**Background**

Builders of machine tools need a compact hydraulic power unit for clamps, chucks and counterbalances: oil tank, motor, pump and valves in one assembly that stands beside the machine. The motor runs all shift, but most of that time the clamps only hold and take no oil. We sell it in the middle of the market, about 400 a year.

**Goals**

- Holding pressure settable by hand from 30 to 70 bar. At the 70 bar setting, at least 10 L/min up to 50 bar.
- Flow settable by hand down to nothing, with the unit running.
- One permanent pressure outlet and return, and one double-acting circuit switched by a 24 V signal.
- Pressure readable from the front.
- No more than 110 bar in the pressure circuit, even if a load pushes back. Oil must not drive the pump backwards when the motor stops.
- Oil below 65 °C in a 35 °C shop.
- At least 24 L of ISO VG 32 oil.
- Half a litre of oil dripped on top stays on the unit.
- Tank drained and wiped out, and its strainer washed, without taking the top off.

**Constraints**

- At most 450 mm wide, 650 mm deep and 600 mm high, handles included; at most 110 kg filled.
- Lifted on forks 40 mm thick, or by hoist from a beam. A handhold at each end, for pulling and steadying, takes 450 N.
- Supply 400 V three-phase, 50 Hz, at most 4 A.
- Hose connections G1/4; switching valve to ISO 4401-03; 24 V plugs to EN 175301-803 form A.
- The maker is a hydraulics works that machines and grinds its own pumps. Tooling must pay back at 400 a year, and one fitter with hand tools and a hoist assembles each unit.

The designer's answer:

**1. What the duty asks**

10 L/min at 50 bar is 10 × 50 / 600 = 0.83 kW of oil power. At 4 A, with power factor and efficiency both near 0.78, the supply gives about 1.7 kW at the shaft. The largest standard motor below that is 1.5 kW: four poles, 1420 rpm, 3.5 A, 10 N m.

Holding is the harder case. A fixed pump blowing 10 L/min over a relief valve at 70 bar makes 1.2 kW of heat all shift. In 28 L of oil, about 46 kJ/K, that is 1.5 K a minute before losses. The pump must cut its own delivery. A variable piston pump would do it, but its ground cylinder block serves pressures we don't need. I choose a vane pump with a sliding cam ring.

**2. Everything stands on the tank**

- A motor and pump beside the tank need a base and a second drip tray.
- An upright motor with the pump in the oil puts the setting screws under the oil, where nobody can turn them while it runs.
- A horizontal motor on the lid keeps the screws in reach, and the lid becomes the tray.

The tank is 380 × 500 × 245 mm and holds 28 L, over two minutes of flow. Four minutes would need 20 L more: 17 kg of oil takes 91 kg to 108, and about 4 kg of extra sheet passes the limit.

The floor is raised 51 mm for the forks. Suction is left of a baffle and the main returns are right of it. The baffle is 130 mm high in about 152 mm of oil, so most return oil goes round it, and some over it.

**3. A ring that moves 2 mm**

- **Displacement.** Ring bore 50, width 15.5, offset 2: 4π × 25 × 2 × 15.5 = 9.7 cm³ a turn, or 13.8 L/min before leakage. I expect about 12.
- **Ring force.** At 70 bar the oil pushes the ring with 7 × 50 × 15.5 = 5.4 kN, mostly up against an M12 thrust screw. The ports are turned 9° toward the spring, so an estimated eighth of that pushes sideways.
- **Spring.** 4 mm wire, 81 N/mm. It is compressed 6 mm at full delivery and 8 mm with the ring centred, which gives 650 N and stops delivery at about 70 bar. The ring should start to move at 53 to 56 bar.
- **Range.** The spring seat can go 5 mm out, down to about 26 bar. Inward, the step in its bore alone would let it go on 1.5 mm, to about 83 bar. There the ring would start to move only at 66 to 70 bar, which takes 10.2 to 10.9 N m before friction, and full flow would overload the motor. So a shim ring lies on the step and ends the range at 70 bar. It is 1.5 mm thick for a spring of nominal rate, about 0.6 mm for one 10% weak and 2.2 mm for one 10% strong.
- **Flow.** An M8 screw limits the ring's offset, down to zero at nominal sizes.
- **Rubbing.** A spacer ring stops the cam ring at 2.2 mm, where 0.1 mm is still left to the rotor.
- **End play.** The cover stands 0.1 mm off the body, so its screws always clamp the plates on the 15.5 mm spacer ring. Rotor and cam ring are ground 0.04 mm narrower.

Rotor and shaft are one piece of 42CrMo4, the thirteen vanes high-speed steel, the cam ring 100Cr6. They run between phosphor bronze plates. Body and cover are cast iron.

**4. One path for pressure, another for heat**

Delivery passes a check valve, a 10 × 1 mm tube and a drilled port block. At 12 L/min the 8 mm bore gives 4 m/s. A relief cartridge set to 95 bar sits behind the check valve, so it guards against a stuck ring and against a load pushing back. The switching valve has its own block, screwed to the side of the port block over O-rings, which saves two pipes.

Leakage carries the holding heat: 1.8 L/min at 70 bar is 0.2 kW. So only the case drain goes through the small air-oil cooler, at low pressure, and returns to the tank.

**5. A lid that leaks nowhere**

The lid is 5 mm steel, which gives the filler's M5 screws one diameter of thread. Its rim stands 21 mm above the deck. Motor bolts and cooler studs are welded on; threaded bosses are blind; lid screws have bonded seals; pipes pass through grommets or inside an O-ring. Motor, blocks and cooler are undone from above.

The lid gasket is 3 mm nitrile foam, squeezed to 2 mm on steel stops.

**6. Cleaning and handling**

A 120 mm opening in the left wall gives access to the strainer and the floor. The strainer hangs 14 mm above the floor and has 11 mm of thread, so it can be unscrewed in place.

Each handle must take 450 N, just over half the filled weight. With the 6 mm bail raised to its stop, each leg carries 225 N at 31 mm: about 330 MPa. Mild steel would yield, so the bail is C45, hardened and tempered, which yields at about 490 MPa.

**7. Making, at 400 a year**

- Tank, lid, baffle: laser cut, folded where needed, MIG welded, powder coated. The shroud is cut, folded and coated, without welding. One bend radius per piece; no special dies.
- Handle plates: laser blanks formed in one simple press tool, with sloped walls.
- Flange bars and lid bosses: sawn, then drilled and tapped after welding, so heat cannot spoil the threads.
- Pump body and cover: sand cast with 1° draft and 2.5 mm stock on machined faces.
- Rotor, cam ring, vanes, plunger: machined, hardened, ground.
- Bronze plates: turned, milled, lapped.
- Blocks: bright bar, drilled from several sides, cross drillings plugged.
- Tubes: CNC bent, with straights for the nuts.
- Spacer ring, spring seat, shim ring, drain boss: turned, the shim ring in thicknesses 0.1 mm apart, which is 0.9 bar. Suction and return pipes: sawn and threaded. Pump spring: coiled.
- Gaskets: steel-rule die.
- Bought: motor, check, relief and switching valves, gauge and isolator, cooler core and fan, fittings, strainer, breather, level gauge, seals and screws.

**8. Assembly**

1. Trap each bail between its handle plate and end wall; weld the tank; coat; fit drain plug, level gauge and clean-out cover.
2. Press bushes and dowels into body and cover. Add port plate, rotor, seal, spacer ring, cam ring, vanes and cover, then the adjusters, with a 1.5 mm shim ring before the spring seat, and the check valve.
3. Weld and coat the lid; fit the suction and return grommets and the breather.
4. Build the two blocks with their valves; screw them to the lid.
5. Bolt pump to motor, add the pressure tube, and lower both onto the lid's bolts.
6. Add cooler, remaining tubes with their grommet, and gauge, then the pipes and strainer from below.
7. Screw down the lid, connect the earth leads, fill and test. If the range doesn't end at 70 bar, take off the spring cap and change the shim ring.

**9. Check against the brief**

| Target | Verdict |
| --- | --- |
| 10 L/min to 50 bar | To be tested; about 12 expected |
| 30 to 70 bar setting | To be tested; 26 to 70 calculated, with the shim ring at the upper end |
| Flow down to nothing | Not shown: the flow screw's head and nut come home just as the ring is centred. A screw 0.4 mm short, within its standard, would leave up to 2.8 L/min before leakage, so the nut must be lower, to give travel to spare |
| Pressure outlet and return, switched circuit | Met: two hose adaptors, and ports A and B behind a 24 V 4/2 valve |
| Gauge at the front | Met: its 63 mm dial faces forward |
| 110 bar limit | To be tested at full flow; relief set to 95 |
| No reverse drive | Met: check valve |
| Oil below 65 °C | To be tested |
| 24 L | Met: 28 L |
| Half a litre of drips | Met: about 3 mm deep behind a 21 mm rim |
| Cleaning with the top on | To be tested: the strainer hangs 122 mm in front of the side opening's centre, and the far side of the floor is reached past the baffle |
| Size | Met: 402 wide of 450 allowed, 586 deep of 650 with both bails raised, 528 high of 600 |
| 110 kg | Met: 91 kg filled |
| Forks | Met: 51 mm clear for forks of 40 |
| Hoist | To be tested. Three bosses take M8 eye bolts, each rated 1.4 kN straight, against 0.9 kN in all; the lid's bending is unproven |
| Handholds, 450 N | Bail met by calculation; spot welds to be tested |
| 4 A | To be tested. At 56 bar the pump takes 8.7 N m before friction, of the motor's 10 |
| Hose, valve and plug standards | Met: G1/4 connections, ISO 4401-03 valve face, form A plugs |
| One fitter, hand tools and a hoist | To be tested |
| Middle price, tooling payback | Not costed |

Trade-offs I accept:

- Springs differ, so each unit's shim ring is chosen on the test bench, to end its range at 70 bar. At that setting the unit must draw no more than 4 A.
- The bails lie below the centre of mass. They pull and steady the unit; they don't lift it.

Still open: about 2.7 L, a tenth of the filling, stay below the drain. It must sit lower, or the buyer must be asked whether mopping up that much will do.

design.py (build123d, millimetres) builds the pieces and their assembly, and ends with product, the parts list, where each made piece names the folder of its shop programs. Its other words: bodies: what moves as one, the first standing still; joins: how the copies of a body hold; joints: a tree, each at 0 in the pose drawn; after: joints that move first; holds_by: the pair that keeps a setting, or hand, or load; stops: copies that meet at the end of a range; followers: pushed along until they touch; springs: their two ends; cables: drawn only; order: each copy with the way it comes from, and how far; show: about six seconds of the product at work; comes_out: pulls right out; carries: the load of its use; yearly: how many are made in a year; spec: the ratings, loads, sizes and flows of such a product; harnesses: wires and cables with their ends, holds and runs, cut to length; fills: oil, gas, sand, potting or vacuum in a vessel, not drawn. Part 1 of 3:

FILE: design.py
"""Compact hydraulic power unit: 1.5 kW motor, pressure-compensated vane pump giving 12 L/min and cutting off at 70 bar, on a 28 L tank."""
import math
from collections import namedtuple

from build123d import *


Thread = namedtuple("Thread", "d pitch core")
Cut = namedtuple("Cut", "tool at way d depth pitch", defaults=[0])  # drill, flat, ream, bore, lead or tap
M3, M5, M6 = Thread(3, 0.5, 2.5), Thread(5, 0.8, 4.2), Thread(6, 1, 5)
M8, M10, M12 = Thread(8, 1.25, 6.8), Thread(10, 1.5, 8.5), Thread(12, 1.75, 10.2)
M8_FINE, M16_FINE, M30_FINE, UNF34 = Thread(8, 1, 7), Thread(16, 1.5, 14.5), Thread(30, 2, 28), Thread(19.05, 1.588, 17.5)
G18, G14 = Thread(9.728, 0.907, 8.8), Thread(13.157, 1.337, 11.8)  # ISO 7 and ISO 228 pipe threads
G38, G12 = Thread(16.662, 1.337, 15), Thread(20.955, 1.814, 19)
M4_CLEAR, M6_CLEAR, M8_CLEAR = 4.5, 6.6, 9
UP, DOWN, RIGHT, LEFT, BACK, FRONT = (0, 0, 1), (0, 0, -1), (1, 0, 0), (-1, 0, 0), (0, 1, 0), (0, -1, 0)
LOW = (Align.CENTER, Align.CENTER, Align.MIN)

# Tank
TANK_W, TANK_H = 380, 245
TANK_D, WALL, FLOOR_Z, FLANGE = 500, 3, 51, 25  # the floor is raised, so that the whole unit can be lifted on a fork
BAR_T, BAR_L, BAR_Y = 8, TANK_W - 2 * FLANGE, TANK_D / 2 - WALL - FLANGE / 2
LID_SCREW_XS = (-130, 0, 130)
BAFFLE_X, BAFFLE_L, BAFFLE_H, BAFFLE_CORNER = -25, 370, 130, 20
DRAIN_Y, DRAIN_Z, BOSS_D, BOSS_L, BOSS_SEAT = -200, 78, 34, 10, 28
LEVEL_Y, LEVEL_Z, LEVEL_PITCH, LEVEL_HOLE = 120, 184, 76, 10.5  # on the filler's side
HATCH_Z, HATCH_HOLE, HATCH_CIRCLE, HATCH_D, HATCH_T = 150, 120, 142, 164, 5  # clean-out in the left wall, for the strainer and the last of the oil
HATCH_GASKET_T, HATCH_GAP, HATCH_GASKET_HOLE = 2, 1.7, 8
GASKET_T, GASKET_GAP, GASKET_R, GASKET_HOLE = 3, 2, 3, 15.5  # closed-cell nitrile foam, squeezed by a third down to steel stops
GASKET_OUT, GASKET_IN = (TANK_W - 20, TANK_D - 2), (BAR_L, 2 * BAR_Y - FLANGE)
HANDLE_Z, HANDLE_T, HANDLE_W, HANDLE_TOP, HANDLE_BOTTOM, HANDLE_BOW = 172, 3, 82, 33, -27, 4
TONGUE_W = 61  # narrower than the bail, which goes on over it
TUNNEL_H, TUNNEL_W, EAR_X, EAR_Y, EAR_SLOPE, STOP_Y = 6.4, 5.8, 28, 11, 8, 3.05
DIMPLE_D, DIMPLES = 13, [(-20, 25), (20, 25), (-22, -16), (22, -16)]
BAIL_D, BAIL_W, BAIL_DROP, BAIL_END, BAIL_R, GRIP_R = 6, 72, 37, 4, 6, 12
PIVOT = BAIL_D / 2 + 0.2

# Lid
LID_T, RIM_H, LID_Z = 5, 26, TANK_H + GASKET_GAP
DECK = LID_Z + LID_T
FILLER, FILLER_HOLE, FILLER_CIRCLE = (-143, -198), 30, 41.3
FILLER_GASKET_T, FILLER_GAP = 1.5, 1.25
SEAL_T = 1  # of the bonded seals under the lid's screws
TAPPED_BOSS_D, TAPPED_BOSS_L = 20, 21  # blind, so no oil gets out
LIFTING_POINTS = [(-160, -100), (169, -232), (30, 220)]  # take M8 eye bolts, to sling the lid or the whole unit
EARTH_XS, EARTH_Y, EARTH_Z, STUD_FLANGE, LUG_T = (-120, -60), 195, 215, 1, 0.8  # earth studs behind the motor, on the lid and the rear wall

# Motor: IEC 90L feet, SAE A face
AXIS_X, FACE_Y, SHAFT_H = -36, -77, 90
AXIS_Z = DECK + SHAFT_H
FOOT_A, FOOT_B, FOOT_C, FOOT_T = 140, 125, 56, 11
FEET = [(AXIS_X + s * FOOT_A / 2, FACE_Y + FOOT_C + b) for s in (-1, 1) for b in (0, FOOT_B)]
FRAME_R, FIN_R, SHIELD_R, MOTOR_L = 83, 96, 87, 252
GLAND_AT, TERMINAL_AT = (-112, 0, -157), (-84, FOOT_T - SHAFT_H, -162)  # cable gland, and the frame's earth screw

# Pump: z runs from the mounting face to the cover, y is up
SPIGOT_D, SPIGOT_H, EAR_PITCH, EAR_R, EAR_T, SHAFT_OUT, DRIVE_D = 82.55, 6.3, 106.4, 12.5, 12, 32, 15.88  # SAE A
HEAD, HEAD_R, HEAD_Z, JOINT_Z, BOLT_PITCH, NECK_D = 85, 10, 26, 110, 64, 56
PORT_X, PORT_Z, PAD_Y, EAR_SEAT_Y = -32, 45, 51, 42
INTAKE, DELIVERY = (-23, -13), (-24, 8)
DRAFT, STOCK = 1, 2.5  # of the castings
CHAMBER_D, CHAMBER_Z, PLATE_T = 76, 62, 10
GAP, END_PLAY, VANE_PLAY = 15.5, 0.04, 0.05  # the spacer ring holds the plates apart, and what moves between them is ground narrower
RING_Z, STACK_END = CHAMBER_Z + PLATE_T + GAP / 2, CHAMBER_Z + 2 * PLATE_T + GAP
WIDTH, VANE_W = GAP - END_PLAY, GAP - VANE_PLAY
RING_D, RING_BORE, ROTOR_D, THROW = 68, 50, 45.4, 2  # 9.7 cm3 a turn, with what the vanes' roots pump
SPACER_BORE, WINDOW = RING_D + 2 * THROW + 0.4, 11  # stops the ring before it can rub on the rotor
VANES, VANE_T, VANE_H, VANE_TIP = 13, 1.6, 10, 2  # an odd number, so that the two lands change vanes in turn
SLOT_W, SLOT_ROOT, ROOT_HOLE = VANE_T + 0.03, 13.7, 2.5
SKEW, KIDNEY_R, ROOT_R, KIDNEY_H, GROOVE_W, GROOVE_H = 9, 24, 14.5, 6, 3, 2.5
KIDNEYS = [  # radius, width, middle, arc, depth
    (KIDNEY_R, 6, 90, 138, KIDNEY_H), (KIDNEY_R, 6, 270, 138, KIDNEY_H),  # delivery and suction
    (ROOT_R, GROOVE_W, 90, 196, GROOVE_H), (ROOT_R, GROOVE_W, 270, 120, KIDNEY_H)]  # under the vanes: delivery pressure reaches across both lands
NOTCH_R, NOTCH_W, NOTCH_ARC, NOTCH_H = 23.3, 1.5, 10, 0.4  # meter the oil before a chamber opens to a kidney
PLATE_D, PLATE_HOLE, DOWEL_R, DOWEL_D, RECESS_R, RECESS_ARC, RECESS_H = CHAMBER_D - 0.1, 21.5, 24, 5, (14, 32), 150, 5
BUSH_BORE, BUSH_D, BUSH_L, SEAL_D = 20, 23, 25, 30
JOURNAL_D, LIP_D, SHOULDER_R, CENTRE_HOLE = BUSH_BORE - 0.04, 15.97, 0.8, 3
LIP_Z, JOURNAL_Z, SHAFT_END = -8, CHAMBER_Z - BUSH_L - 1, STACK_END + BUSH_L
KEY_W, KEY_L, KEY_FLOOR, KEY_Z = 4, 20, 5.5, -19  # DIN 6885
OIL_WAY_D, OIL_WAY_R = 6, 13  # beside each bush, on its unloaded side: joins the spaces at its two ends
BLEED_W, BLEED_H, BLEED_R, BLEED_D = 5, 2, 34.5, 4  # behind each plate and through it: drains the shaft's space and seal to the case
COVER_T, COVER_H, SCREW_SEAT = 12, 19, 10
NIP = 0.1  # the cover stands off the body, so that it always clamps the plates on the spacer ring
COVER_SPIGOT, SPIGOT_FIT = JOINT_Z + NIP - STACK_END, CHAMBER_D - 0.03  # centres the cover's bush
COVER_GROOVE, COVER_GROOVE_W, COVER_GROOVE_Z = CHAMBER_D - 3.2, 2.5, -5  # for an O-ring 72 x 2
NAMEPLATE_D, NAMEPLATE_T = 64, 0.8
RIVET_R, RIVET_ANGLES = 28, (50, 180, -50)
COVER_BOLTS = [(x * BOLT_PITCH / 2, y * BOLT_PITCH / 2) for x in (-1, 1) for y in (-1, 1)]
CAP_X, CAP_H, CAP_W, CAP_T = -100, 48, 40, 12
CAP_BOLTS = [(z * 13.5, y * 17.5) for z in (-1, 1) for y in (-1, 1)]
LEAK_X, LEAK_Y, LEAK_SEAT, FLOW_SEAT = -68, 28, 26, 28
SPRING_BORE, NOSE_D, NOSE_L, GUIDE_L, CUP_BORE, CUP_FLOOR, CUP_R, PILOT_D, PILOT_L = 28, 8, 7, 25, 23, 4, 0.8, 13, 5
SPRING_D, SPRING_WIRE, SPRING_COILS, SPRING_FREE, SPRING_L = 22, 4, 5.5, 45, 39  # 81 N/mm: the ring starts to move at 56 bar and is centred at 70
SEAT_BORE, SEAT_L, SEAT_GROOVE = 30, 13, (26, 3.3)
SHIM_T, SHIM_D, SHIM_BORE = 1.5, SEAT_BORE - 0.2, 24  # round the spring, between the seat and a step in the bore: ends the range at 70 bar; the thickness is chosen to suit the spring
PLUNGER_X = THROW - RING_D / 2
FLOW_L, FLOW_NUT = 20, 6.5  # the flow screw has a hexagon head, as the valve leaves no room for a key
FLOW_HEAD = FLOW_NUT + THROW  # head and nut come home on the body when the ring is centred
FLOW_X = THROW + RING_D / 2 + FLOW_L - FLOW_HEAD
THRUST_L, DOG_D, DOG_L = 30, 8.5, 6
SPRING_X = PLUNGER_X - NOSE_L - CUP_FLOOR
SEAT_X = SPRING_X - SPRING_L

# Tubes 10 x 1 in ISO 8434-1 cutting-ring fittings
TUBE_D, TUBE_WALL, TUBE_R, COOLED_R = 10, 1, 35, 45
ENGAGE, PORT_DEPTH, PASSAGE = 9, 11, 7
NUT_L, NUT_BITE, TUBE_IN, UNION_L, ELBOW_RISE, ELBOW_REACH, STREET_REACH = 17, 7.5, 15, 35, 22, 38, 20
LONG_NIPPLE, SHORT_NIPPLE, EXTENSION_L, ADAPTOR_SEAT = 29, 17, 29, 13
CHECK_HEX, CHECK_L = 20, 74
CHECK_SEAT, SEAT_D, POPPET_END, LIFT = 34, 7.5, 59, 3
POINT = 1 / (2 * math.tan(math.radians(59)))  # height of a drill's point, in diameters
CHECK_Z = AXIS_Z + PAD_Y + LONG_NIPPLE
HIGH_Z, LEAK_Z = CHECK_Z + CHECK_L + ELBOW_RISE, 447.5
SUCTION_D, SUCTION_WALL, SUCTION_L, PIPE_ENGAGE = 21.3, 2.6, 150, 11
RETURN_D, RETURN_WALL, RETURN_L, RETURN_ENGAGE = 17.2, 2.3, 140, 9
PIPE_TAPER, GAUGE_LENGTH, USEFUL_THREAD = 16, {G12: 8.2, G38: 6.4}, {G12: 13.2, G38: 11}  # R1/2 and R3/8 of ISO 7-1
SUCTION_HOLE, RETURN_HOLE, COOLED_HOLE = 34, 30, 30

# Port block and valve block
BLOCK_X, BLOCK_W, BLOCK_H, BLOCK_CHAMFER, COLUMN = 124, 72, 57, 1, 16
BLOCK_FRONT, BLOCK_BACK, OUTLET_Y, GAUGE_Y, LEAK_IN_Y, FEED_Y = -216, -59, -200, -185, -170, -94
LEAK_ROW, PRESSURE_ROW = FACE_Y - RING_Z, FACE_Y - PORT_Z
SIDE_PORT_H, GALLERY_H, LOW_H, LEAK_H = 40, 37, 14, 11
RELIEF_X, RELIEF_Y, RELIEF_IN_H, RELIEF_OUT_H, RELIEF_BAR = -13, -78, 25, 42, 95  # behind the red tubes
BLOCK_SCREWS, BLOCK_SCREW_SINK, BLOCK_RING_H = [(2, -174), (2, -106)], 8.5, 1.55
FACE_PORTS, SUB_SCREWS = {"P": (FEED_Y, SIDE_PORT_H), "T": (RELIEF_Y, RELIEF_OUT_H)}, [(-107, 40), (-66, 50)]  # y and height, between the blocks
SUB_W, SUB_D, SUB_H, SUB_Z, VALVE_Z = 46, 56, 167, 278, 347.5  # its top stands above coil and shroud, free for a spanner
SUB_X, SUB_Y, VALVE_H = BLOCK_X - BLOCK_W / 2 - SUB_W / 2, BLOCK_BACK - SUB_D / 2, VALVE_Z - SUB_Z
NG6 = {"P": (1.25, -10.4), "A": (-7.55, 0), "T": (1.25, 10.4), "B": (9.95, 0)}  # ISO 4401-03
NG6_BOLTS = [(-20.25, 15.5), (20.25, 16.25), (20.25, -16.25), (-20.25, -15.5)]
SERVICE_Y, RING_SEAT, RING_SEAT_H = 17.5, 12.7, 1.35
GAUGE_X = BLOCK_X - BLOCK_W / 2 - EXTENSION_L - ELBOW_RISE
COCK_Z, COCK_H, SPINDLE_H, SWIVEL_H = DECK + SIDE_PORT_H + STREET_REACH + SHORT_NIPPLE, 51.5, 22, 13
DIAL_H, BEZEL_D, DIAL_Y = 48, 68, -15

# Cooler: x runs to the front, y is up, z runs from the fan wall to the core
COOLER_AT, SHROUD_L, SHROUD_H, SHROUD_D, SHROUD_TOP, SHROUD_T, SPACER_H = (184, 80), 270, 180, 114, 71, 1.5, 10
CORE_T, CORE_BOSS, CORE_PORTS = 42, 23, (105, -110)
CORE_SCREWS, SOCKET_AT, SOCKET_HOLE = [(32, 60), (-32, 60)], (59, 28), 16.5
COOLER_EARS, COOLER_REST, COOLER_EAR_W = [(148, 14), (-148, 14), (-148, 100)], (100, 62), 16  # x and z of three studs with nuts, and of a plain pin
COOLER_FEET = [*COOLER_EARS, COOLER_REST]
FAN_PITCH, FAN_T, GRILLE_RS, GRILLE_W, GRILLE_ARC = 105, 38, (30, 38, 46, 54), 5, 74
FAN_SCREWS = [(x * FAN_PITCH / 2, y * FAN_PITCH / 2) for x in (-1, 1) for y in (-1, 1)]
COOLER_Z = DECK + SPACER_H + SHROUD_H / 2
INLET, OUTLET = [(COOLER_AT[0] - SHROUD_D + CORE_T / 2, COOLER_AT[1] - x, COOLER_Z + SHROUD_H / 2 + CORE_BOSS) for x in CORE_PORTS]
COOLED_X, COOLED_END = -16, 130


def polar(r, angle):
    return r * math.cos(math.radians(angle)), r * math.sin(math.radians(angle))


def seat(at, way, x_dir=None):
    """A place whose z points along way."""
    return Plane(at, x_dir=x_dir, z_dir=way).location


def tapped(at, way, thread, depth, drilled):
    return [Cut("drill", at, way, thread.core, drilled), Cut("tap", at, way, thread.d, depth, thread.pitch)]


def reamed(at, way, d, depth):
    return [Cut("drill", at, way, round(d - 0.2, 1), depth + 1), Cut("ream", at, way, d, depth)]


def lead_mouth(cut):
    return cut.d + 2 * cut.depth * math.tan(math.radians(30))


def bored(at, way, d, depth, lead):
    """A seat with a lead-in for what is pushed into it."""
    return [Cut("bore", at, way, d, depth), Cut("lead", at, way, d, lead)]


def drillings(cuts):
    """The metal that a list of holes takes away."""
    holes = [Solid.make_cone(lead_mouth(c) / 2, c.d / 2, c.depth, Plane(c.at, z_dir=c.way)) if c.tool == "lead"
             else Solid.make_cylinder(c.d / 2, c.depth, Plane(c.at, z_dir=c.way)) for c in cuts]
    return holes + [Solid.make_cone(c.d / 2, 0, c.d * POINT, Plane(c.at, z_dir=c.way).offset(c.depth)) for c in cuts if c.tool == "drill"]


def turned(*profile):
    """A round body about z, from its corners as (diameter, z)."""
    with BuildPart() as body:
        with BuildSketch(Plane.XZ):
            Polygon(*[(d / 2, z) for d, z in profile], align=None)
        revolve(axis=Axis.Z)
    return body.part


def sleeve(bore, d, z0, z1):
    return turned((bore, z0), (d, z0), (d, z1), (bore, z1))


def hexagon_bevel(flats):
    return [(0.96 * flats, 0), (1.2 * flats, 0.07 * flats)]


def hexagon(flats, z0, z1):
    """A hexagon with its corners turned off."""
    with BuildPart() as body:
        with BuildSketch(Plane.XY.offset(z0)):
            RegularPolygon(flats / 2, 6, major_radius=False)
        extrude(amount=z1 - z0)
        bevel = hexagon_bevel(flats)
        add(turned((0, z0), *[(d, z0 + z) for d, z in bevel], *[(d, z1 - z) for d, z in bevel[::-1]], (0, z1)), mode=Mode.INTERSECT)
    return body.part


def channel(width, height, t, length):
    """A folded channel along y, open to +z, with an inner radius of one thickness."""
    with BuildPart() as body:
        with BuildSketch(Plane.XZ):
            with Locations((0, height)):
                RectangleRounded(width, 2 * height, 2 * t)
                RectangleRounded(width - 2 * t, 2 * height - 2 * t, t, mode=Mode.SUBTRACT)
                Rectangle(width, height, align=(Align.CENTER, Align.MIN), mode=Mode.SUBTRACT)
        extrude(amount=length / 2, both=True)
    return body.part


# ---------------------------------------------------------------- Tank

LEVEL_HOLES = [(LEVEL_Y, LEVEL_Z + s * LEVEL_PITCH / 2) for s in (-1, 1)]
LEFT_HOLES = [(BOSS_SEAT, [(DRAIN_Y, DRAIN_Z)]), (LEVEL_HOLE, LEVEL_HOLES), (HATCH_HOLE, [(0, HATCH_Z)])]
HATCH_STUDS = [polar(HATCH_CIRCLE / 2, a) for a in range(0, 360, 60)]


def make_trough():
    height = TANK_H - FLOOR_Z
    with BuildPart() as trough:
        with BuildSketch(Plane.XZ):
            with Locations((0, height / 2)):
                RectangleRounded(TANK_W, height, 2 * WALL)
                RectangleRounded(TANK_W - 2 * WALL, height - 2 * WALL, WALL, mode=Mode.SUBTRACT)
            with Locations((0, height)):
                Rectangle(BAR_L, height, mode=Mode.SUBTRACT)
        extrude(amount=TANK_D / 2 - WALL, both=True)
        with BuildSketch(Plane.YZ.offset(-TANK_W / 2)):
            for d, places in LEFT_HOLES:
                with Locations(*[(y, z - FLOOR_Z) for y, z in places]):
                    Circle(d / 2)
        extrude(amount=WALL, mode=Mode.SUBTRACT)
    return trough.part


def make_end_wall():
    with BuildPart() as wall:
        with BuildSketch(Plane.YZ) as section:
            Polygon((0, 0), (FLANGE, 0), (FLANGE, WALL), (WALL, WALL), (WALL, TANK_H), (0, TANK_H), align=None)
            fillet(section.vertices().sort_by_distance((WALL, WALL))[0], WALL)
            fillet(section.vertices().sort_by_distance((0, 0))[0], 2 * WALL)
        extrude(amount=TANK_W / 2, both=True)
        fillet(wall.edges().filter_by(Axis.Y).group_by(Axis.Z)[-1], 2 * WALL)
    return wall.part


def make_hatch_cover():
    with BuildPart() as cover:
        Cylinder(HATCH_D / 2, HATCH_T, align=LOW)
        with Locations(*HATCH_STUDS):
            Hole(M6_CLEAR / 2)
    return cover.part


def make_hatch_gasket():
    with BuildPart() as gasket:
        add(sleeve(HATCH_HOLE, HATCH_D, 0, HATCH_GASKET_T))
        with Locations(*HATCH_STUDS):
            Hole(HATCH_GASKET_HOLE / 2)
    return gasket.part


BAR_CUTS = [c for x in LID_SCREW_XS for c in tapped((x, 0, 0), DOWN, M8, BAR_T + 3, BAR_T + 5)]


def make_flange_bar():
    with BuildPart() as bar:
        Box(BAR_L, FLANGE, BAR_T, align=(Align.CENTER, Align.CENTER, Align.MAX))
        add(drillings(BAR_CUTS), mode=Mode.SUBTRACT)
    return bar.part


def make_baffle():
    with BuildPart() as baffle:
        with BuildSketch():
            Polygon((BAFFLE_CORNER, 0), (BAFFLE_L, 0), (BAFFLE_L, BAFFLE_H), (0, BAFFLE_H), (0, BAFFLE_CORNER), align=None)
        extrude(amount=WALL)
    return baffle.part


BOSS_SPIGOT, BOSS_CUTS = BOSS_SEAT - 0.4, tapped((0, 0, BOSS_L), DOWN, G12, BOSS_L + WALL + 4, BOSS_L + WALL + 7)


def make_drain_boss():
    with BuildPart() as boss:
        add(turned((0, -WALL), (BOSS_SPIGOT, -WALL), (BOSS_SPIGOT, 0), (BOSS_D, 0), (BOSS_D, BOSS_L - 1), (BOSS_D - 2, BOSS_L), (0, BOSS_L)))
        add(drillings(BOSS_CUTS), mode=Mode.SUBTRACT)
    return boss.part


def make_gasket():
    with BuildPart() as gasket:
        with BuildSketch():
            RectangleRounded(*GASKET_OUT, GASKET_R)
            RectangleRounded(*GASKET_IN, GASKET_R, mode=Mode.SUBTRACT)
            with Locations(*LID_SCREWS):
                Circle(GASKET_HOLE / 2, mode=Mode.SUBTRACT)
        extrude(amount=GASKET_T)
    return gasket.part


def handle_form(lift):
    """The solid under the handle plate's back (lift 0) or face (lift one thickness): a tunnel for the bail, widened at the ears."""
    lean = 15
    spread, grow = TUNNEL_H * math.tan(math.radians(lean)), lift * math.tan(math.radians(45 - lean / 2))
    end, low, high = HANDLE_W / 2 + 15, TUNNEL_W / 2 + spread, EAR_Y + spread
    half = [(end, -low), (end, high), (EAR_X, high), (EAR_X - EAR_SLOPE, low)]
    with BuildPart() as form:
        with Locations((0, 0, lift)):
            Box(2 * end + 20, 110, 20, align=(Align.CENTER, Align.CENTER, Align.MAX))
        with BuildSketch(Plane.XY.offset(lift)) as tunnel:
            Polygon(*half, *[(-x, y) for x, y in half[::-1]], align=None)
            fillet(tunnel.vertices(), 6)
            if lift:
                offset(amount=grow)
        extrude(amount=TUNNEL_H, taper=lean)
        fillet(form.edges().group_by(Axis.Z)[-1], 2 + lift)
        fillet(form.faces().filter_by(Plane.XY).sort_by(Axis.Z)[1].inner_wires()[0].edges(), 2 + HANDLE_T - lift)
        for x, y in DIMPLES:
            d = DIMPLE_D + 0.5 * lift
            add(Pos(x, y, lift) * turned((0, 0), (d, 0), (d - 3, 0.8), (0, 0.8)))
    return form.part


def make_handle_plate():
    with BuildPart() as plate:
        with BuildSketch() as outline:
            w, tongue = HANDLE_W / 2, TONGUE_W / 2
            with BuildLine():
                for s in (-1, 1):
                    Polyline((s * tongue, HANDLE_BOTTOM), (s * tongue, STOP_Y), (s * w, STOP_Y), (s * w, HANDLE_TOP))
                SagittaArc((-w, HANDLE_TOP), (w, HANDLE_TOP), HANDLE_BOW)
                SagittaArc((-tongue, HANDLE_BOTTOM), (tongue, HANDLE_BOTTOM), HANDLE_BOW)
            make_face()
            fillet(outline.vertices().filter_by(lambda v: abs(v.Y) > 20), 3.5)
            fillet(outline.vertices().sort_by_distance((0, STOP_Y))[:2], 2.5)  # roots of the stops
        extrude(amount=2 * TUNNEL_H)
        add(handle_form(HANDLE_T), mode=Mode.INTERSECT)
        add(handle_form(0), mode=Mode.SUBTRACT)
    return plate.part


def bent(corners, radii, d, wall=0):
    """Rod or tube, bent round the corners of a line."""
    with BuildPart() as rod:
        with BuildLine() as path:
            FilletPolyline(*corners, radius=radii)
        with BuildSketch(Plane(corners[0], z_dir=Vector(corners[1]) - Vector(corners[0]))):
            Circle(d / 2)
            if wall:
                Circle(d / 2 - wall, mode=Mode.SUBTRACT)
        sweep(path=path.wire())
    return rod.part


BAIL = [(BAIL_END, 0, 0), (BAIL_W / 2, 0, 0), (BAIL_W / 2, -BAIL_DROP, 0), (-BAIL_W / 2, -BAIL_DROP, 0), (-BAIL_W / 2, 0, 0), (-BAIL_END, 0, 0)]
BAIL_RADII = [BAIL_R, GRIP_R, GRIP_R, BAIL_R]


def make_bail():
    return bent(BAIL, BAIL_RADII, BAIL_D)


# ---------------------------------------------------------------- Lid

LID_SCREWS = [(x, s * BAR_Y) for s in (-1, 1) for x in LID_SCREW_XS]
FILLER_SCREWS = [polar(FILLER_CIRCLE / 2, a) for a in (90, 210, 330)]
SPACERS = [(COOLER_AT[0] - z, COOLER_AT[1] - x) for x, z in COOLER_FEET]
SUCTION_AT, COOLED_AT = (AXIS_X + PORT_X, PRESSURE_ROW), (COOLED_X, OUTLET[1])
RETURN_AT, VALVE_RETURN_AT = (BLOCK_X - COLUMN, OUTLET_Y), (SUB_X - NG6["T"][1], RELIEF_Y)
BLOCK_BOSSES = [(BLOCK_X + x, y) for x, y in BLOCK_SCREWS]
LID_HOLES = [(M8_CLEAR, LID_SCREWS + FEET + BLOCK_BOSSES), (FILLER_HOLE, [FILLER]),
             (SUCTION_HOLE, [SUCTION_AT]), (RETURN_HOLE, [VALVE_RETURN_AT]), (RETURN_D + 2, [RETURN_AT]), (COOLED_HOLE, [COOLED_AT])]
LID_CUTS = [c for x, y in FILLER_SCREWS for c in tapped((FILLER[0] + x, FILLER[1] + y, LID_T), DOWN, M5, LID_T + 2, LID_T + 4)]


def make_lid():
    with BuildPart() as lid:
        add(channel(TANK_W, RIM_H, LID_T, TANK_D - 2 * LID_T))
        for d, places in LID_HOLES:
            with Locations(*places):
                Hole(d / 2, LID_T)
        add(drillings(LID_CUTS), mode=Mode.SUBTRACT)
    return lid.part


def make_lid_end():
    with BuildPart() as end:
        with BuildSketch() as outline:
            Rectangle(TANK_W, RIM_H, align=(Align.CENTER, Align.MIN))
            fillet(outline.vertices().group_by(Axis.Y)[0], 2 * LID_T)
            fillet(outline.vertices().group_by(Axis.Y)[-1], 2)
        extrude(amount=LID_T)
    return end.part


TAPPED_BOSS_CUTS = tapped((0, 0, 0), DOWN, M8, 14, 16.5)


def make_tapped_boss():
    with BuildPart() as boss:
        add(sleeve(0, TAPPED_BOSS_D, -TAPPED_BOSS_L, 0))
        add(drillings(TAPPED_BOSS_CUTS), mode=Mode.SUBTRACT)
    return boss.part


# ---------------------------------------------------------------- Pump

def drafted(x0, x1, z0, z1, height, radius=0):
    """A block of the body casting, drawn both ways from the parting plane y = 0."""
    with BuildPart() as block:
        with BuildSketch(Plane.XZ):
            with Locations(((x0 + x1) / 2, (z0 + z1) / 2)):
                Rectangle(x1 - x0, z1 - z0)
        extrude(amount=height, taper=DRAFT, both=True)
        if radius:
            fillet([e for e in block.edges().filter_by(Axis.Z) if abs(e.center().Y) > 1], radius)
    return block.part


def waist(d, z0, z1, radius):
    """A round neck between two walls, with a fillet at each end."""
    with BuildPart() as neck:
        with BuildSketch(Plane.XZ), Locations((0, (z0 + z1) / 2)):
            Rectangle(d / 2 + radius, z1 - z0 + 2, align=(Align.MIN, Align.CENTER))
            with Locations((d / 2, 0)):
                RectangleRounded(d, z1 - z0, radius, align=(Align.MIN, Align.CENTER), mode=Mode.SUBTRACT)
        revolve(axis=Axis.Z)
    return neck.part


def body_casting():
    with BuildPart() as casting:
        add(drafted(-HEAD / 2 - 0.3, HEAD / 2 + 0.3, HEAD_Z, JOINT_Z + 10, HEAD / 2, HEAD_R))
        add(drafted(PORT_X - 22, PORT_X + 16, PORT_Z - 16, PORT_Z + 21, PAD_Y + STOCK, 3))  # port block
        fillet(casting.edges(Select.NEW), 2)
        add(seat((0, 0, RING_Z), RIGHT) * sleeve(0, FLOW_SEAT - 2, 0, FLOW_X + 10))  # flow screw boss
        fillet(casting.edges(Select.NEW), 2)
        add(seat((0, 0, RING_Z), LEFT) * waist(36, HEAD / 2, -LEAK_X + 4, 2))
        add(drafted(CAP_X - 10, LEAK_X - 3.5, RING_Z - CAP_W / 2, RING_Z + CAP_W / 2, CAP_H / 2, 4))  # spring housing
        for x, d, y in ((LEAK_X, LEAK_SEAT - 2, LEAK_Y), (THROW / 2, 31, PAD_Y)):  # drain and thrust screw bosses
            with BuildSketch(Plane((x, 0, RING_Z), z_dir=BACK)):
                Circle(d / 2)
            extrude(amount=y + STOCK, taper=DRAFT)
        fillet(casting.edges(Select.NEW), 2)
        with BuildPart():  # flange
            with BuildSketch(Plane.XY.offset(-STOCK)):
                Circle(SPIGOT_D / 2 + 5)
                with GridLocations(0, EAR_PITCH, 1, 2):
                    Circle(EAR_R)
                make_hull()
            extrude(amount=EAR_T + 2 * STOCK)
            add(drafted(-60, 60, -STOCK, EAR_T + STOCK, 70), mode=Mode.INTERSECT)
        add([waist(SPIGOT_D + 2 * STOCK, -20, 0.5 - STOCK, 2), waist(NECK_D, EAR_T + STOCK - 0.5, HEAD_Z + 0.5, 4)])
        add(drafted(CAP_X - STOCK, FLOW_X + STOCK, -SPIGOT_H - STOCK, JOINT_Z + STOCK, 70), mode=Mode.INTERSECT)
    return casting.part


OIL_WAY = polar(OIL_WAY_R, 90 + SKEW)
BODY_OIL_WAY = Cut("drill", (*OIL_WAY, CHAMBER_Z), DOWN, OIL_WAY_D, BUSH_L + 4)
BODY_CUTS = [  # chamber, seats, passages and threads
    *bored((0, 0, JOINT_Z), DOWN, CHAMBER_D, JOINT_Z - CHAMBER_Z, 1.5), BODY_OIL_WAY,
    Cut("drill", (0, 0, CHAMBER_Z), DOWN, BUSH_D - 0.5, CHAMBER_Z - 12), *bored((0, 0, CHAMBER_Z), DOWN, BUSH_D, BUSH_L, 0.8),
    Cut("drill", (*INTAKE, CHAMBER_Z), DOWN, 16, CHAMBER_Z - PORT_Z + 4),  # suction to the lower kidney
    Cut("drill", (*DELIVERY, CHAMBER_Z), DOWN, 12, CHAMBER_Z - PORT_Z + 4), Cut("flat", (*DELIVERY, CHAMBER_Z), DOWN, 16, RING_SEAT_H),  # delivery from the upper kidney, and its O-ring
    *reamed((*polar(DOWEL_R, SKEW), CHAMBER_Z), DOWN, DOWEL_D - 0.01, 6),
    *[c for x, y in COVER_BOLTS for c in tapped((x, y, JOINT_Z), DOWN, M8, 17, 21)],
    Cut("flat", (0, 0, -SPIGOT_H), UP, SEAL_D - 3, 20), Cut("flat", (0, 0, -SPIGOT_H), UP, SEAL_D - 0.5, 8), *bored((0, 0, -SPIGOT_H), UP, SEAL_D, 8, 1),
    *[Cut("drill", (0, s * EAR_PITCH / 2, 0), UP, 11, EAR_T + 3) for s in (-1, 1)],
    *tapped((PORT_X, PAD_Y, PORT_Z), FRONT, G14, PORT_DEPTH, PAD_Y - 4),
    *tapped((THROW / 2, PAD_Y, RING_Z), FRONT, M12, 18, 21),
    *tapped((LEAK_X, LEAK_Y, RING_Z), FRONT, G14, PORT_DEPTH, 22),
    *tapped((PORT_X, -PAD_Y, PORT_Z), BACK, G12, PIPE_ENGAGE + 4, PAD_Y - 13),
    *tapped((THROW / 2, -HEAD / 2, RING_Z), BACK, M6, 7, 9),
    *tapped((FLOW_X, 0, RING_Z), LEFT, M8, 13, 16),
    *[Cut(tool, (CAP_X, 0, RING_Z), RIGHT, d - stock, floor - CAP_X)
      for d, floor in ((SEAT_BORE, SEAT_X + SHIM_T), (SPRING_BORE, PLUNGER_X - 2)) for tool, stock in (("flat", 0.5), ("bore", 0))],
    Cut("lead", (CAP_X, 0, RING_Z), RIGHT, SEAT_BORE, 2),
    *[c for z, y in CAP_BOLTS for c in tapped((CAP_X, y, RING_Z + z), RIGHT, M6, 12, 15)]]


def make_pump_body():
    with BuildPart() as body:
        add(body_casting())
        with Locations(seat((0, 0, JOINT_Z), UP), seat((0, 0, -SPIGOT_H), DOWN), seat((CAP_X, 0, 0), LEFT)):
            Box(300, 300, 10, align=LOW, mode=Mode.SUBTRACT)  # milled faces
        with Locations(seat((FLOW_X, 0, RING_Z), RIGHT)):
            Cylinder(FLOW_SEAT / 2, 10, align=LOW, mode=Mode.SUBTRACT)
        add(sleeve(SPIGOT_D, 150, -10, 0), mode=Mode.SUBTRACT)
        for way in (1, -1):
            with Locations(Plane((0, way * PAD_Y, RING_Z - 20), z_dir=(0, way, 0))):
                Box(80, 120, 10, align=LOW, mode=Mode.SUBTRACT)  # port faces and thrust boss
            with Locations((0, way * (EAR_SEAT_Y + 15), EAR_T)):
                Box(80, 30, 5, align=LOW, mode=Mode.SUBTRACT)  # seats of the flange bolts
        with Locations(Plane((LEAK_X, LEAK_Y, RING_Z), z_dir=BACK)):
            Cylinder(LEAK_SEAT / 2, 10, align=LOW, mode=Mode.SUBTRACT)
        add(drillings(BODY_CUTS), mode=Mode.SUBTRACT)
    return body.part


def cover_casting():
    with BuildPart() as casting:
        with BuildSketch(Plane.XY.offset(-STOCK)):
            RectangleRounded(HEAD, HEAD, HEAD_R)
        extrude(amount=COVER_T + STOCK, taper=DRAFT)
        fillet(casting.edges().group_by(Axis.Z)[-1], 3)
        add(turned((0, COVER_T), (NAMEPLATE_D + 6, COVER_T), (NAMEPLATE_D + 3, COVER_H + STOCK), (0, COVER_H + STOCK)))
        fillet(casting.faces().filter_by(Plane.XY).sort_by(Axis.Z)[1].inner_wires()[0].edges(), 2)
        add(turned((0, -STOCK), (CHAMBER_D + 2 * STOCK, -STOCK), (CHAMBER_D + STOCK + 2, -COVER_SPIGOT - STOCK), (0, -COVER_SPIGOT - STOCK)))
        fillet(casting.faces().filter_by(Plane.XY).sort_by(Axis.Z)[1].inner_wires()[0].edges(), 2)
    return casting.part


RIVETS = [polar(RIVET_R, a) for a in RIVET_ANGLES]
COVER_SEAT = [Cut("flat", (0, 0, -COVER_SPIGOT), UP, BUSH_D - 1, BUSH_L + 2), *bored((0, 0, -COVER_SPIGOT), UP, BUSH_D, BUSH_L, 0.8)]
COVER_CUTS = [
    *COVER_SEAT, Cut("flat", (*OIL_WAY, -COVER_SPIGOT), UP, OIL_WAY_D, BUSH_L + 2),
    *reamed((*polar(DOWEL_R, 180 + SKEW), -COVER_SPIGOT), UP, DOWEL_D - 0.01, 6),
    *[Cut("drill", (x, y, 0), UP, 8.5, COVER_T + 2) for x, y in COVER_BOLTS],
    *[Cut("flat", (x, y, COVER_T), DOWN, 14, COVER_T - SCREW_SEAT) for x, y in COVER_BOLTS],
    *[Cut("drill", (x, y, COVER_H), DOWN, 1.95, 5.5) for x, y in RIVETS]]


def make_pump_cover():
    with BuildPart() as cover:
        add(cover_casting())
        split(bisect_by=Plane.XY.offset(COVER_H), keep=Keep.BOTTOM)
        split(bisect_by=Plane.XY.offset(-COVER_SPIGOT))
        add(sleeve(SPIGOT_FIT, 2 * HEAD, -COVER_SPIGOT, 0), mode=Mode.SUBTRACT)
        add(sleeve(COVER_GROOVE, HEAD, COVER_GROOVE_Z - COVER_GROOVE_W / 2, COVER_GROOVE_Z + COVER_GROOVE_W / 2), mode=Mode.SUBTRACT)
        add(drillings(COVER_CUTS), mode=Mode.SUBTRACT)
    return cover.part


def make_nameplate():
    with BuildPart() as plate:
        Cylinder(NAMEPLATE_D / 2, NAMEPLATE_T, align=LOW)
        with Locations(*RIVETS):
            Hole(1.1)
    return plate.part


ROTOR_ZS = RING_Z - WIDTH / 2, RING_Z + WIDTH / 2
DRIVE_SIDE = [(DRIVE_D - 2, -SHAFT_OUT), (DRIVE_D, 1 - SHAFT_OUT), (DRIVE_D, LIP_Z), (LIP_D, LIP_Z), (LIP_D, JOURNAL_Z - 4), (JOURNAL_D, JOURNAL_Z),
              (JOURNAL_D, ROTOR_ZS[0]), (ROTOR_D, ROTOR_ZS[0])]
COVER_SIDE = [(JOURNAL_D - 2, SHAFT_END), (JOURNAL_D, SHAFT_END - 1), (JOURNAL_D, ROTOR_ZS[1]), (ROTOR_D, ROTOR_ZS[1])]
VANE_ANGLES = [90 + (k + 0.5) * 360 / VANES for k in range(VANES)]


def make_rotor_shaft():
    with BuildPart() as shaft:
        mouth = 2 * CENTRE_HOLE * math.tan(math.radians(30))
        add(turned((0, CENTRE_HOLE - SHAFT_OUT), (mouth, -SHAFT_OUT), *DRIVE_SIDE, *COVER_SIDE[::-1], (mouth, SHAFT_END), (0, SHAFT_END - CENTRE_HOLE)))
        fillet([f.inner_wires()[0].edge() for f in shaft.faces().filter_by(Plane.XY).sort_by(SortBy.AREA)[-2:]], SHOULDER_R)
        with BuildSketch(Plane.XY.offset(RING_Z)), PolarLocations(SLOT_ROOT, VANES, VANE_ANGLES[0]):
            Rectangle(ROTOR_D / 2, SLOT_W, align=(Align.MIN, Align.CENTER))
            Circle(ROOT_HOLE / 2)
        extrude(amount=GAP / 2, both=True, mode=Mode.SUBTRACT)
        with BuildSketch(Plane((0, KEY_FLOOR, KEY_Z), x_dir=UP, z_dir=BACK)):
            SlotOverall(KEY_L, KEY_W)
        extrude(amount=KEY_W, mode=Mode.SUBTRACT)
    return shaft.part


def make_vane():
    with BuildPart() as vane:
        with BuildSketch():
            with Locations((VANE_H - VANE_TIP, 0)):
                Circle(VANE_TIP)
            Rectangle(VANE_H - VANE_TIP, VANE_T, align=(Align.MIN, Align.CENTER))
            Rectangle(3 * VANE_H, VANE_T, mode=Mode.INTERSECT)
        extrude(amount=VANE_W / 2, both=True)
    return vane.part


def vane_root(angle):
    """How far out a vane stands when its round tip touches the ring."""
    along, across = polar(THROW, angle)
    return along + math.sqrt((RING_BORE / 2 - VANE_TIP) ** 2 - across ** 2) + VANE_TIP - VANE_H


WINDOW_CUTS = [Cut("drill", tuple(-PLATE_D / 2 * Vector(way)), way, WINDOW, 4) for way in (RIGHT, LEFT, BACK, FRONT)]  # for three screws and the plunger


def make_spacer_ring():
    with BuildPart() as spacer:
        add(sleeve(SPACER_BORE, PLATE_D, -GAP / 2, GAP / 2))
        add(drillings(WINDOW_CUTS), mode=Mode.SUBTRACT)
    return spacer.part


def make_cam_ring():
    return sleeve(RING_BORE, RING_D, -WIDTH / 2, WIDTH / 2)


LINK = polar(ROOT_R, 70), polar(KIDNEY_R, 110)  # feeds the vanes' roots; slanted, so that no vane drops in
BLEED = (0, PLATE_HOLE / 2 - BLEED_W / 2), (0, BLEED_R)
NOTCHES = [(middle - arc / 2 - NOTCH_ARC, middle - arc / 2) for _, _, middle, arc, _ in KIDNEYS[:2]]
PLATE_CUTS = [Cut("drill", (DOWEL_R, 0, 0), UP, DOWEL_D + 0.1, 5), Cut("drill", (*BLEED[1], 0), UP, BLEED_D, PLATE_T + 0.5)]
PORT_CUTS = [Cut("drill", tuple(Vector(DELIVERY).rotate(Axis.Z, -SKEW)), UP, 10, 5)]


def make_side_plate():  # its blind kidneys balance the rotor
    with BuildPart() as plate:
        add(sleeve(PLATE_HOLE, PLATE_D, 0, PLATE_T))
        for r, width, middle, arc, depth in KIDNEYS:
            with BuildSketch(Plane.XY.offset(PLATE_T)):
                SlotArc(Edge.make_circle(r, start_angle=middle - arc / 2, end_angle=middle + arc / 2), width)
            extrude(amount=-depth, mode=Mode.SUBTRACT)
        with BuildSketch(Plane.XY.offset(PLATE_T)):
            SlotArc(Edge.make_line(*LINK), GROOVE_W)
        extrude(amount=-GROOVE_H, mode=Mode.SUBTRACT)
        with BuildSketch():
            SlotArc(Edge.make_line(*BLEED), BLEED_W)
        extrude(amount=BLEED_H, mode=Mode.SUBTRACT)
        add(drillings(PLATE_CUTS), mode=Mode.SUBTRACT)
    return plate.part


def plate_recess():
    """The recess that feeds both suction kidneys from behind."""
    with BuildSketch() as recess:
        Circle(RECESS_R[1])
        Circle(RECESS_R[0], mode=Mode.SUBTRACT)
        Polygon((0, 0), polar(200, 270 - RECESS_ARC / 2), polar(200, 270 + RECESS_ARC / 2), align=None, mode=Mode.INTERSECT)
        fillet(recess.vertices().filter_by(lambda v: v.Y > -10), 3.5)
    return recess.sketch


def make_port_plate():
    with BuildPart() as plate:
        add(make_side_plate())
        extrude(plate_recess(), RECESS_H, dir=UP, mode=Mode.SUBTRACT)
        add(drillings(PORT_CUTS), mode=Mode.SUBTRACT)
        with BuildSketch(Plane.XY.offset(PLATE_T)):
            for start, end in NOTCHES:
                SlotArc(Edge.make_circle(NOTCH_R, start_angle=start, end_angle=end), NOTCH_W)
        extrude(amount=-NOTCH_H, mode=Mode.SUBTRACT)
    return plate.part


SLIDE_D, SEAT_SLIDE, PLUNGER_L = SPRING_BORE - 0.04, SEAT_BORE - 0.06, NOSE_L + GUIDE_L
PLUNGER = [(NOSE_D - 1, 0), (NOSE_D, 0.5), (NOSE_D, NOSE_L), (SLIDE_D - 1, NOSE_L), (SLIDE_D, NOSE_L + 0.5), (SLIDE_D, PLUNGER_L - 0.5), (SLIDE_D - 1, PLUNGER_L)]
CUP = [(CUP_BORE, PLUNGER_L), (CUP_BORE, NOSE_L + CUP_FLOOR)]
PLUNGER_CUTS = [Cut("drill", (*polar(6, a), NOSE_L + CUP_FLOOR), DOWN, 3, CUP_FLOOR + 1) for a in range(45, 360, 90)]  # pass the case drain


def make_plunger():  # a cup round the spring
    with BuildPart() as plunger:
        add(turned((0, 0), *PLUNGER, *CUP, (0, CUP[1][1])))
        fillet(plunger.edges().filter_by(GeomType.CIRCLE).filter_by(lambda e: (round(2 * e.radius), round(e.arc_center.Z)) in (PLUNGER[2], CUP[1])), CUP_R)
        add(drillings(PLUNGER_CUTS), mode=Mode.SUBTRACT)
    return plunger.part


SEAT = [(PILOT_D - 2, PILOT_L), (PILOT_D, PILOT_L - 1), (PILOT_D, 0), (SEAT_SLIDE, 0), (SEAT_SLIDE, 0.5 - SEAT_L), (SEAT_SLIDE - 1, -SEAT_L)]


def make_spring_seat():
    with BuildPart() as spring_seat:
        add(turned((0, PILOT_L), *SEAT, (0, -SEAT_L)))
        d, width = SEAT_GROOVE
        add(sleeve(d, SEAT_BORE, -(SEAT_L + width) / 2, -(SEAT_L - width) / 2), mode=Mode.SUBTRACT)
    return spring_seat.part


def make_shim_ring():
    return sleeve(SHIM_BORE, SHIM_D, 0, SHIM_T)


def make_pump_spring():
    return sleeve(SPRING_D - 2 * SPRING_WIRE, SPRING_D, 0, SPRING_L)


CAP_CUTS = [*tapped((0, 0, CAP_T), DOWN, M12, CAP_T + 4, CAP_T + 7), *[Cut("drill", (x, y, CAP_T), DOWN, M6_CLEAR, CAP_T + 1) for x, y in CAP_BOLTS]]


def make_spring_cap():
    with BuildPart() as cap:
        with BuildSketch():
            RectangleRounded(CAP_W, CAP_H, 4)
        extrude(amount=CAP_T)
        add(drillings(CAP_CUTS), mode=Mode.SUBTRACT)
    return cap.part


# ---------------------------------------------------------------- Blocks, pipes, shroud

RELIEF_AT = (RELIEF_X, RELIEF_Y, BLOCK_H)
BLOCK_CUTS = [  # 1/4 and 3/8 pipe threads
    *tapped((-COLUMN, OUTLET_Y, BLOCK_H), DOWN, G14, PORT_DEPTH, BLOCK_H - 10), *tapped((-COLUMN, OUTLET_Y, 0), UP, G38, RETURN_ENGAGE + 3, 15),  # return, straight through
    Cut("flat", (-COLUMN, OUTLET_Y, 0), UP, 24, BLOCK_RING_H),  # for the O-ring that seals its hole in the lid
    *[c for y, h in ((OUTLET_Y, LOW_H), (PRESSURE_ROW, GALLERY_H), (RELIEF_Y, RELIEF_IN_H))
      for c in tapped((COLUMN, y, BLOCK_H), DOWN, G14, PORT_DEPTH + 1, BLOCK_H - h)],  # pressure out, in, and the test port
    *tapped((COLUMN, BLOCK_BACK, GALLERY_H), FRONT, G14, 12.5, BLOCK_BACK - OUTLET_Y - 3),  # pressure gallery
    *tapped((COLUMN, BLOCK_FRONT, LOW_H), BACK, G14, 9.5, OUTLET_Y - BLOCK_FRONT),  # plugged drilling under the outlet
    *tapped((-BLOCK_W / 2, GAUGE_Y, SIDE_PORT_H), RIGHT, G14, PORT_DEPTH, 14), Cut("drill", (-BLOCK_W / 2, GAUGE_Y, SIDE_PORT_H), RIGHT, 5, BLOCK_W / 2 + COLUMN),
    Cut("drill", (-BLOCK_W / 2, *FACE_PORTS["P"]), RIGHT, PASSAGE, BLOCK_W / 2 + COLUMN),  # to the valve block
    Cut("flat", RELIEF_AT, DOWN, UNF34.core, 19), Cut("tap", RELIEF_AT, DOWN, UNF34.d, 15.5, UNF34.pitch), Cut("lead", RELIEF_AT, DOWN, UNF34.d, 1.5),
    *reamed(RELIEF_AT, DOWN, 12.7, BLOCK_H - RELIEF_IN_H - 1),  # two-way cartridge cavity, SAE size 8
    *tapped((-BLOCK_W / 2, RELIEF_Y, RELIEF_IN_H), RIGHT, G18, 10, 12), Cut("drill", (-BLOCK_W / 2, RELIEF_Y, RELIEF_IN_H), RIGHT, PASSAGE, BLOCK_W / 2 + COLUMN),  # pressure to its nose
    Cut("drill", (-BLOCK_W / 2, *FACE_PORTS["T"]), RIGHT, PASSAGE, BLOCK_W / 2 + RELIEF_X),  # from its side to the valve block's return
    *[c for y in (LEAK_IN_Y, PRESSURE_ROW) for c in tapped((-COLUMN, y, BLOCK_H), DOWN, G14, PORT_DEPTH, BLOCK_H - LEAK_H)],  # case drain in, out
    *tapped((-COLUMN, BLOCK_BACK, LEAK_H), FRONT, G14, 12.5, BLOCK_BACK - LEAK_IN_Y - 3),  # case drain gallery
    *[c for at in SUB_SCREWS for c in tapped((-BLOCK_W / 2, *at), RIGHT, M6, 11, 13)],
    *[c for at in BLOCK_SCREWS for c in (Cut("drill", (*at, 0), UP, M8_CLEAR, BLOCK_H - BLOCK_SCREW_SINK + 1), Cut("flat", (*at, BLOCK_H), DOWN, 14, BLOCK_SCREW_SINK))]]


def make_port_block():
    with BuildPart() as block:
        with Locations((0, (BLOCK_FRONT + BLOCK_BACK) / 2)):
            Box(BLOCK_W, BLOCK_BACK - BLOCK_FRONT, BLOCK_H, align=LOW)
        chamfer(block.edges().group_by(Axis.Z)[-1], BLOCK_CHAMFER)
        add(drillings(BLOCK_CUTS), mode=Mode.SUBTRACT)
    return block.part


def on_subplate(along, across):
    return -across, -SUB_D / 2, VALVE_H + along


def on_side(y, height):
    """Where a place on the port block's side meets the valve block."""
    return SUB_W / 2, y - SUB_Y, DECK + height - SUB_Z


RISERS = {"P": FEED_Y - SUB_Y, "T": RELIEF_Y - SUB_Y, "A": SERVICE_Y, "B": -SERVICE_Y}  # y of each port's upright drilling
SERVICE_PORTS, RISER_FEET = [(0, RISERS[port], SUB_H) for port in "AB"], {port: (-NG6[port][1], RISERS[port], 0) for port in "PT"}
SUB_CUTS = [
    *[Cut("drill", on_subplate(*NG6[port]), BACK, PASSAGE, SUB_D / 2 + y) for port, y in RISERS.items()],
    *[c for bolt in NG6_BOLTS for c in tapped(on_subplate(*bolt), BACK, M5, 10, 13)],
    *[c for port, at in zip("AB", SERVICE_PORTS) for c in tapped(at, DOWN, G14, 14, SUB_H - VALVE_H - NG6[port][0])],
    *[Cut("drill", at, UP, PASSAGE, VALVE_H + NG6[port][0] + 1) for port, at in RISER_FEET.items()],
    *tapped(RISER_FEET["P"], UP, G18, 9.5, 11.5), *tapped(RISER_FEET["T"], UP, G38, RETURN_ENGAGE + 3, 15),
    *[c for port, at in FACE_PORTS.items() for c in (Cut("drill", on_side(*at), LEFT, PASSAGE, SUB_W / 2 + NG6[port][1]), Cut("flat", on_side(*at), LEFT, RING_SEAT, RING_SEAT_H))],
    *[Cut("drill", on_side(*at), LEFT, M6_CLEAR, SUB_W + 1) for at in SUB_SCREWS]]


def make_valve_block():  # behind the solenoid valve
    with BuildPart() as block:
        Box(SUB_W, SUB_D, SUB_H, align=LOW)
        add(drillings(SUB_CUTS), mode=Mode.SUBTRACT)
    return block.part


def taper(thread, d):
    """The cone of a pipe's taper thread: the diameter at its end, and its length."""
    small = thread.d - GAUGE_LENGTH[thread] / PIPE_TAPER
    return small, PIPE_TAPER * (d - small)


SUCTION_END, SUCTION_CONE = taper(G12, SUCTION_D)
RETURN_END, RETURN_CONE = taper(G38, RETURN_D)


def make_suction_pipe():
    bore = SUCTION_D - 2 * SUCTION_WALL
    return turned((bore, 0), (SUCTION_END, 0), (SUCTION_D, -SUCTION_CONE), (SUCTION_D, SUCTION_CONE - SUCTION_L), (SUCTION_END, -SUCTION_L), (bore, -SUCTION_L))


def make_return_pipe():
    bore, end = RETURN_D - 2 * RETURN_WALL, -RETURN_L - RETURN_D
    with BuildPart() as pipe:
        add(turned((bore, 0), (RETURN_END, 0), (RETURN_D, -RETURN_CONE), (RETURN_D, end), (bore, end)))
        split(bisect_by=Plane((0, 0, -RETURN_L), z_dir=(-1, 0, 1)))  # the oblique mouth
    return pipe.part


def tube_corners(*runs):
    """The corners of a tube that starts at its own origin."""
    return [tuple(sum(run[k] for run in runs[:n]) for k in range(3)) for n in range(len(runs) + 1)]


TUBE_SEAT = UNION_L - TUBE_IN
BLOCK_TUBE_Z, COOLER_TUBE_Z = DECK + BLOCK_H + TUBE_SEAT, INLET[2] + ELBOW_RISE
INLET_RUN = Vector(INLET[0] - BLOCK_X + COLUMN, INLET[1] - PRESSURE_ROW)
DRAIN_RUN = Vector(AXIS_X + LEAK_X - BLOCK_X + COLUMN, LEAK_ROW - LEAK_IN_Y)  # passes in front of the valve's coil, so that it can be drawn off
PRESSURE_TUBE = tube_corners((0, 0, HIGH_Z - BLOCK_TUBE_Z), (AXIS_X + PORT_X + ELBOW_REACH - TUBE_IN - BLOCK_X - COLUMN, 0, 0))
DRAIN_TUBE = tube_corners((0, 0, LEAK_Z - BLOCK_TUBE_Z), (DRAIN_RUN.length, 0, 0), (0, 0, AXIS_Z + LEAK_Y + TUBE_SEAT - LEAK_Z))
INLET_TUBE = tube_corners((0, 0, COOLER_TUBE_Z - BLOCK_TUBE_Z), (INLET_RUN.length - ELBOW_REACH + TUBE_IN, 0, 0))
COOLED_TUBE = tube_corners((0, 0, COOLER_TUBE_Z - COOLED_END), (OUTLET[0] - STREET_REACH - TUBE_SEAT - COOLED_X, 0, 0))


def make_pressure_tube():
    return bent(PRESSURE_TUBE, TUBE_R, TUBE_D, TUBE_WALL)


def make_drain_tube():
    return bent(DRAIN_TUBE, TUBE_R, TUBE_D, TUBE_WALL)


def make_cooler_inlet_tube():
    return bent(INLET_TUBE, TUBE_R, TUBE_D, TUBE_WALL)

def make_cooler_outlet_tube():
    return bent(COOLED_TUBE, COOLED_R, TUBE_D, TUBE_WALL)


def grille():
    with BuildSketch() as slots:
        for r in GRILLE_RS:
            for middle in (0, 90, 180, 270):
                SlotArc(Edge.make_circle(r, start_angle=middle - GRILLE_ARC / 2, end_angle=middle + GRILLE_ARC / 2), GRILLE_W)
    return slots.sketch


def shroud_ears():
    with BuildSketch() as ears:
        for x, z in COOLER_EARS:
            SlotCenterPoint((math.copysign(SHROUD_L / 2 - COOLER_EAR_W, x), z), (x, z), COOLER_EAR_W)
    return ears.sketch


def make_shroud():
    with BuildPart() as shroud:
        add(channel(SHROUD_L, SHROUD_D, SHROUD_T, SHROUD_H - 4 * SHROUD_T))
        add(channel(SHROUD_H, SHROUD_D, SHROUD_T, SHROUD_L - 4 * SHROUD_T), rotation=(0, 0, 90))
        with Locations((0, SHROUD_H / 2, SHROUD_TOP)):
            Box(SHROUD_L, 4 * SHROUD_T, SHROUD_D, align=LOW, mode=Mode.SUBTRACT)  # leaves the core's header free
        with BuildSketch():
            add(grille())
            with Locations(*FAN_SCREWS):
                Circle(M4_CLEAR / 2)
        extrude(amount=SHROUD_T, mode=Mode.SUBTRACT)
        with Locations(Plane.YZ), Locations(*CORE_SCREWS):
            Hole(M6_CLEAR / 2, SHROUD_L)
        with Locations(Plane.YZ.offset(SHROUD_L / 2)), Locations(SOCKET_AT):
            Hole(SOCKET_HOLE / 2, SHROUD_T)
        floor = Plane.XZ.offset(SHROUD_H / 2)
        with BuildSketch(floor):
            add(shroud_ears())
        extrude(amount=-SHROUD_T)
        with Locations(floor), Locations(*COOLER_FEET):
            Hole(M6_CLEAR / 2, SHROUD_T)
    return shroud.part
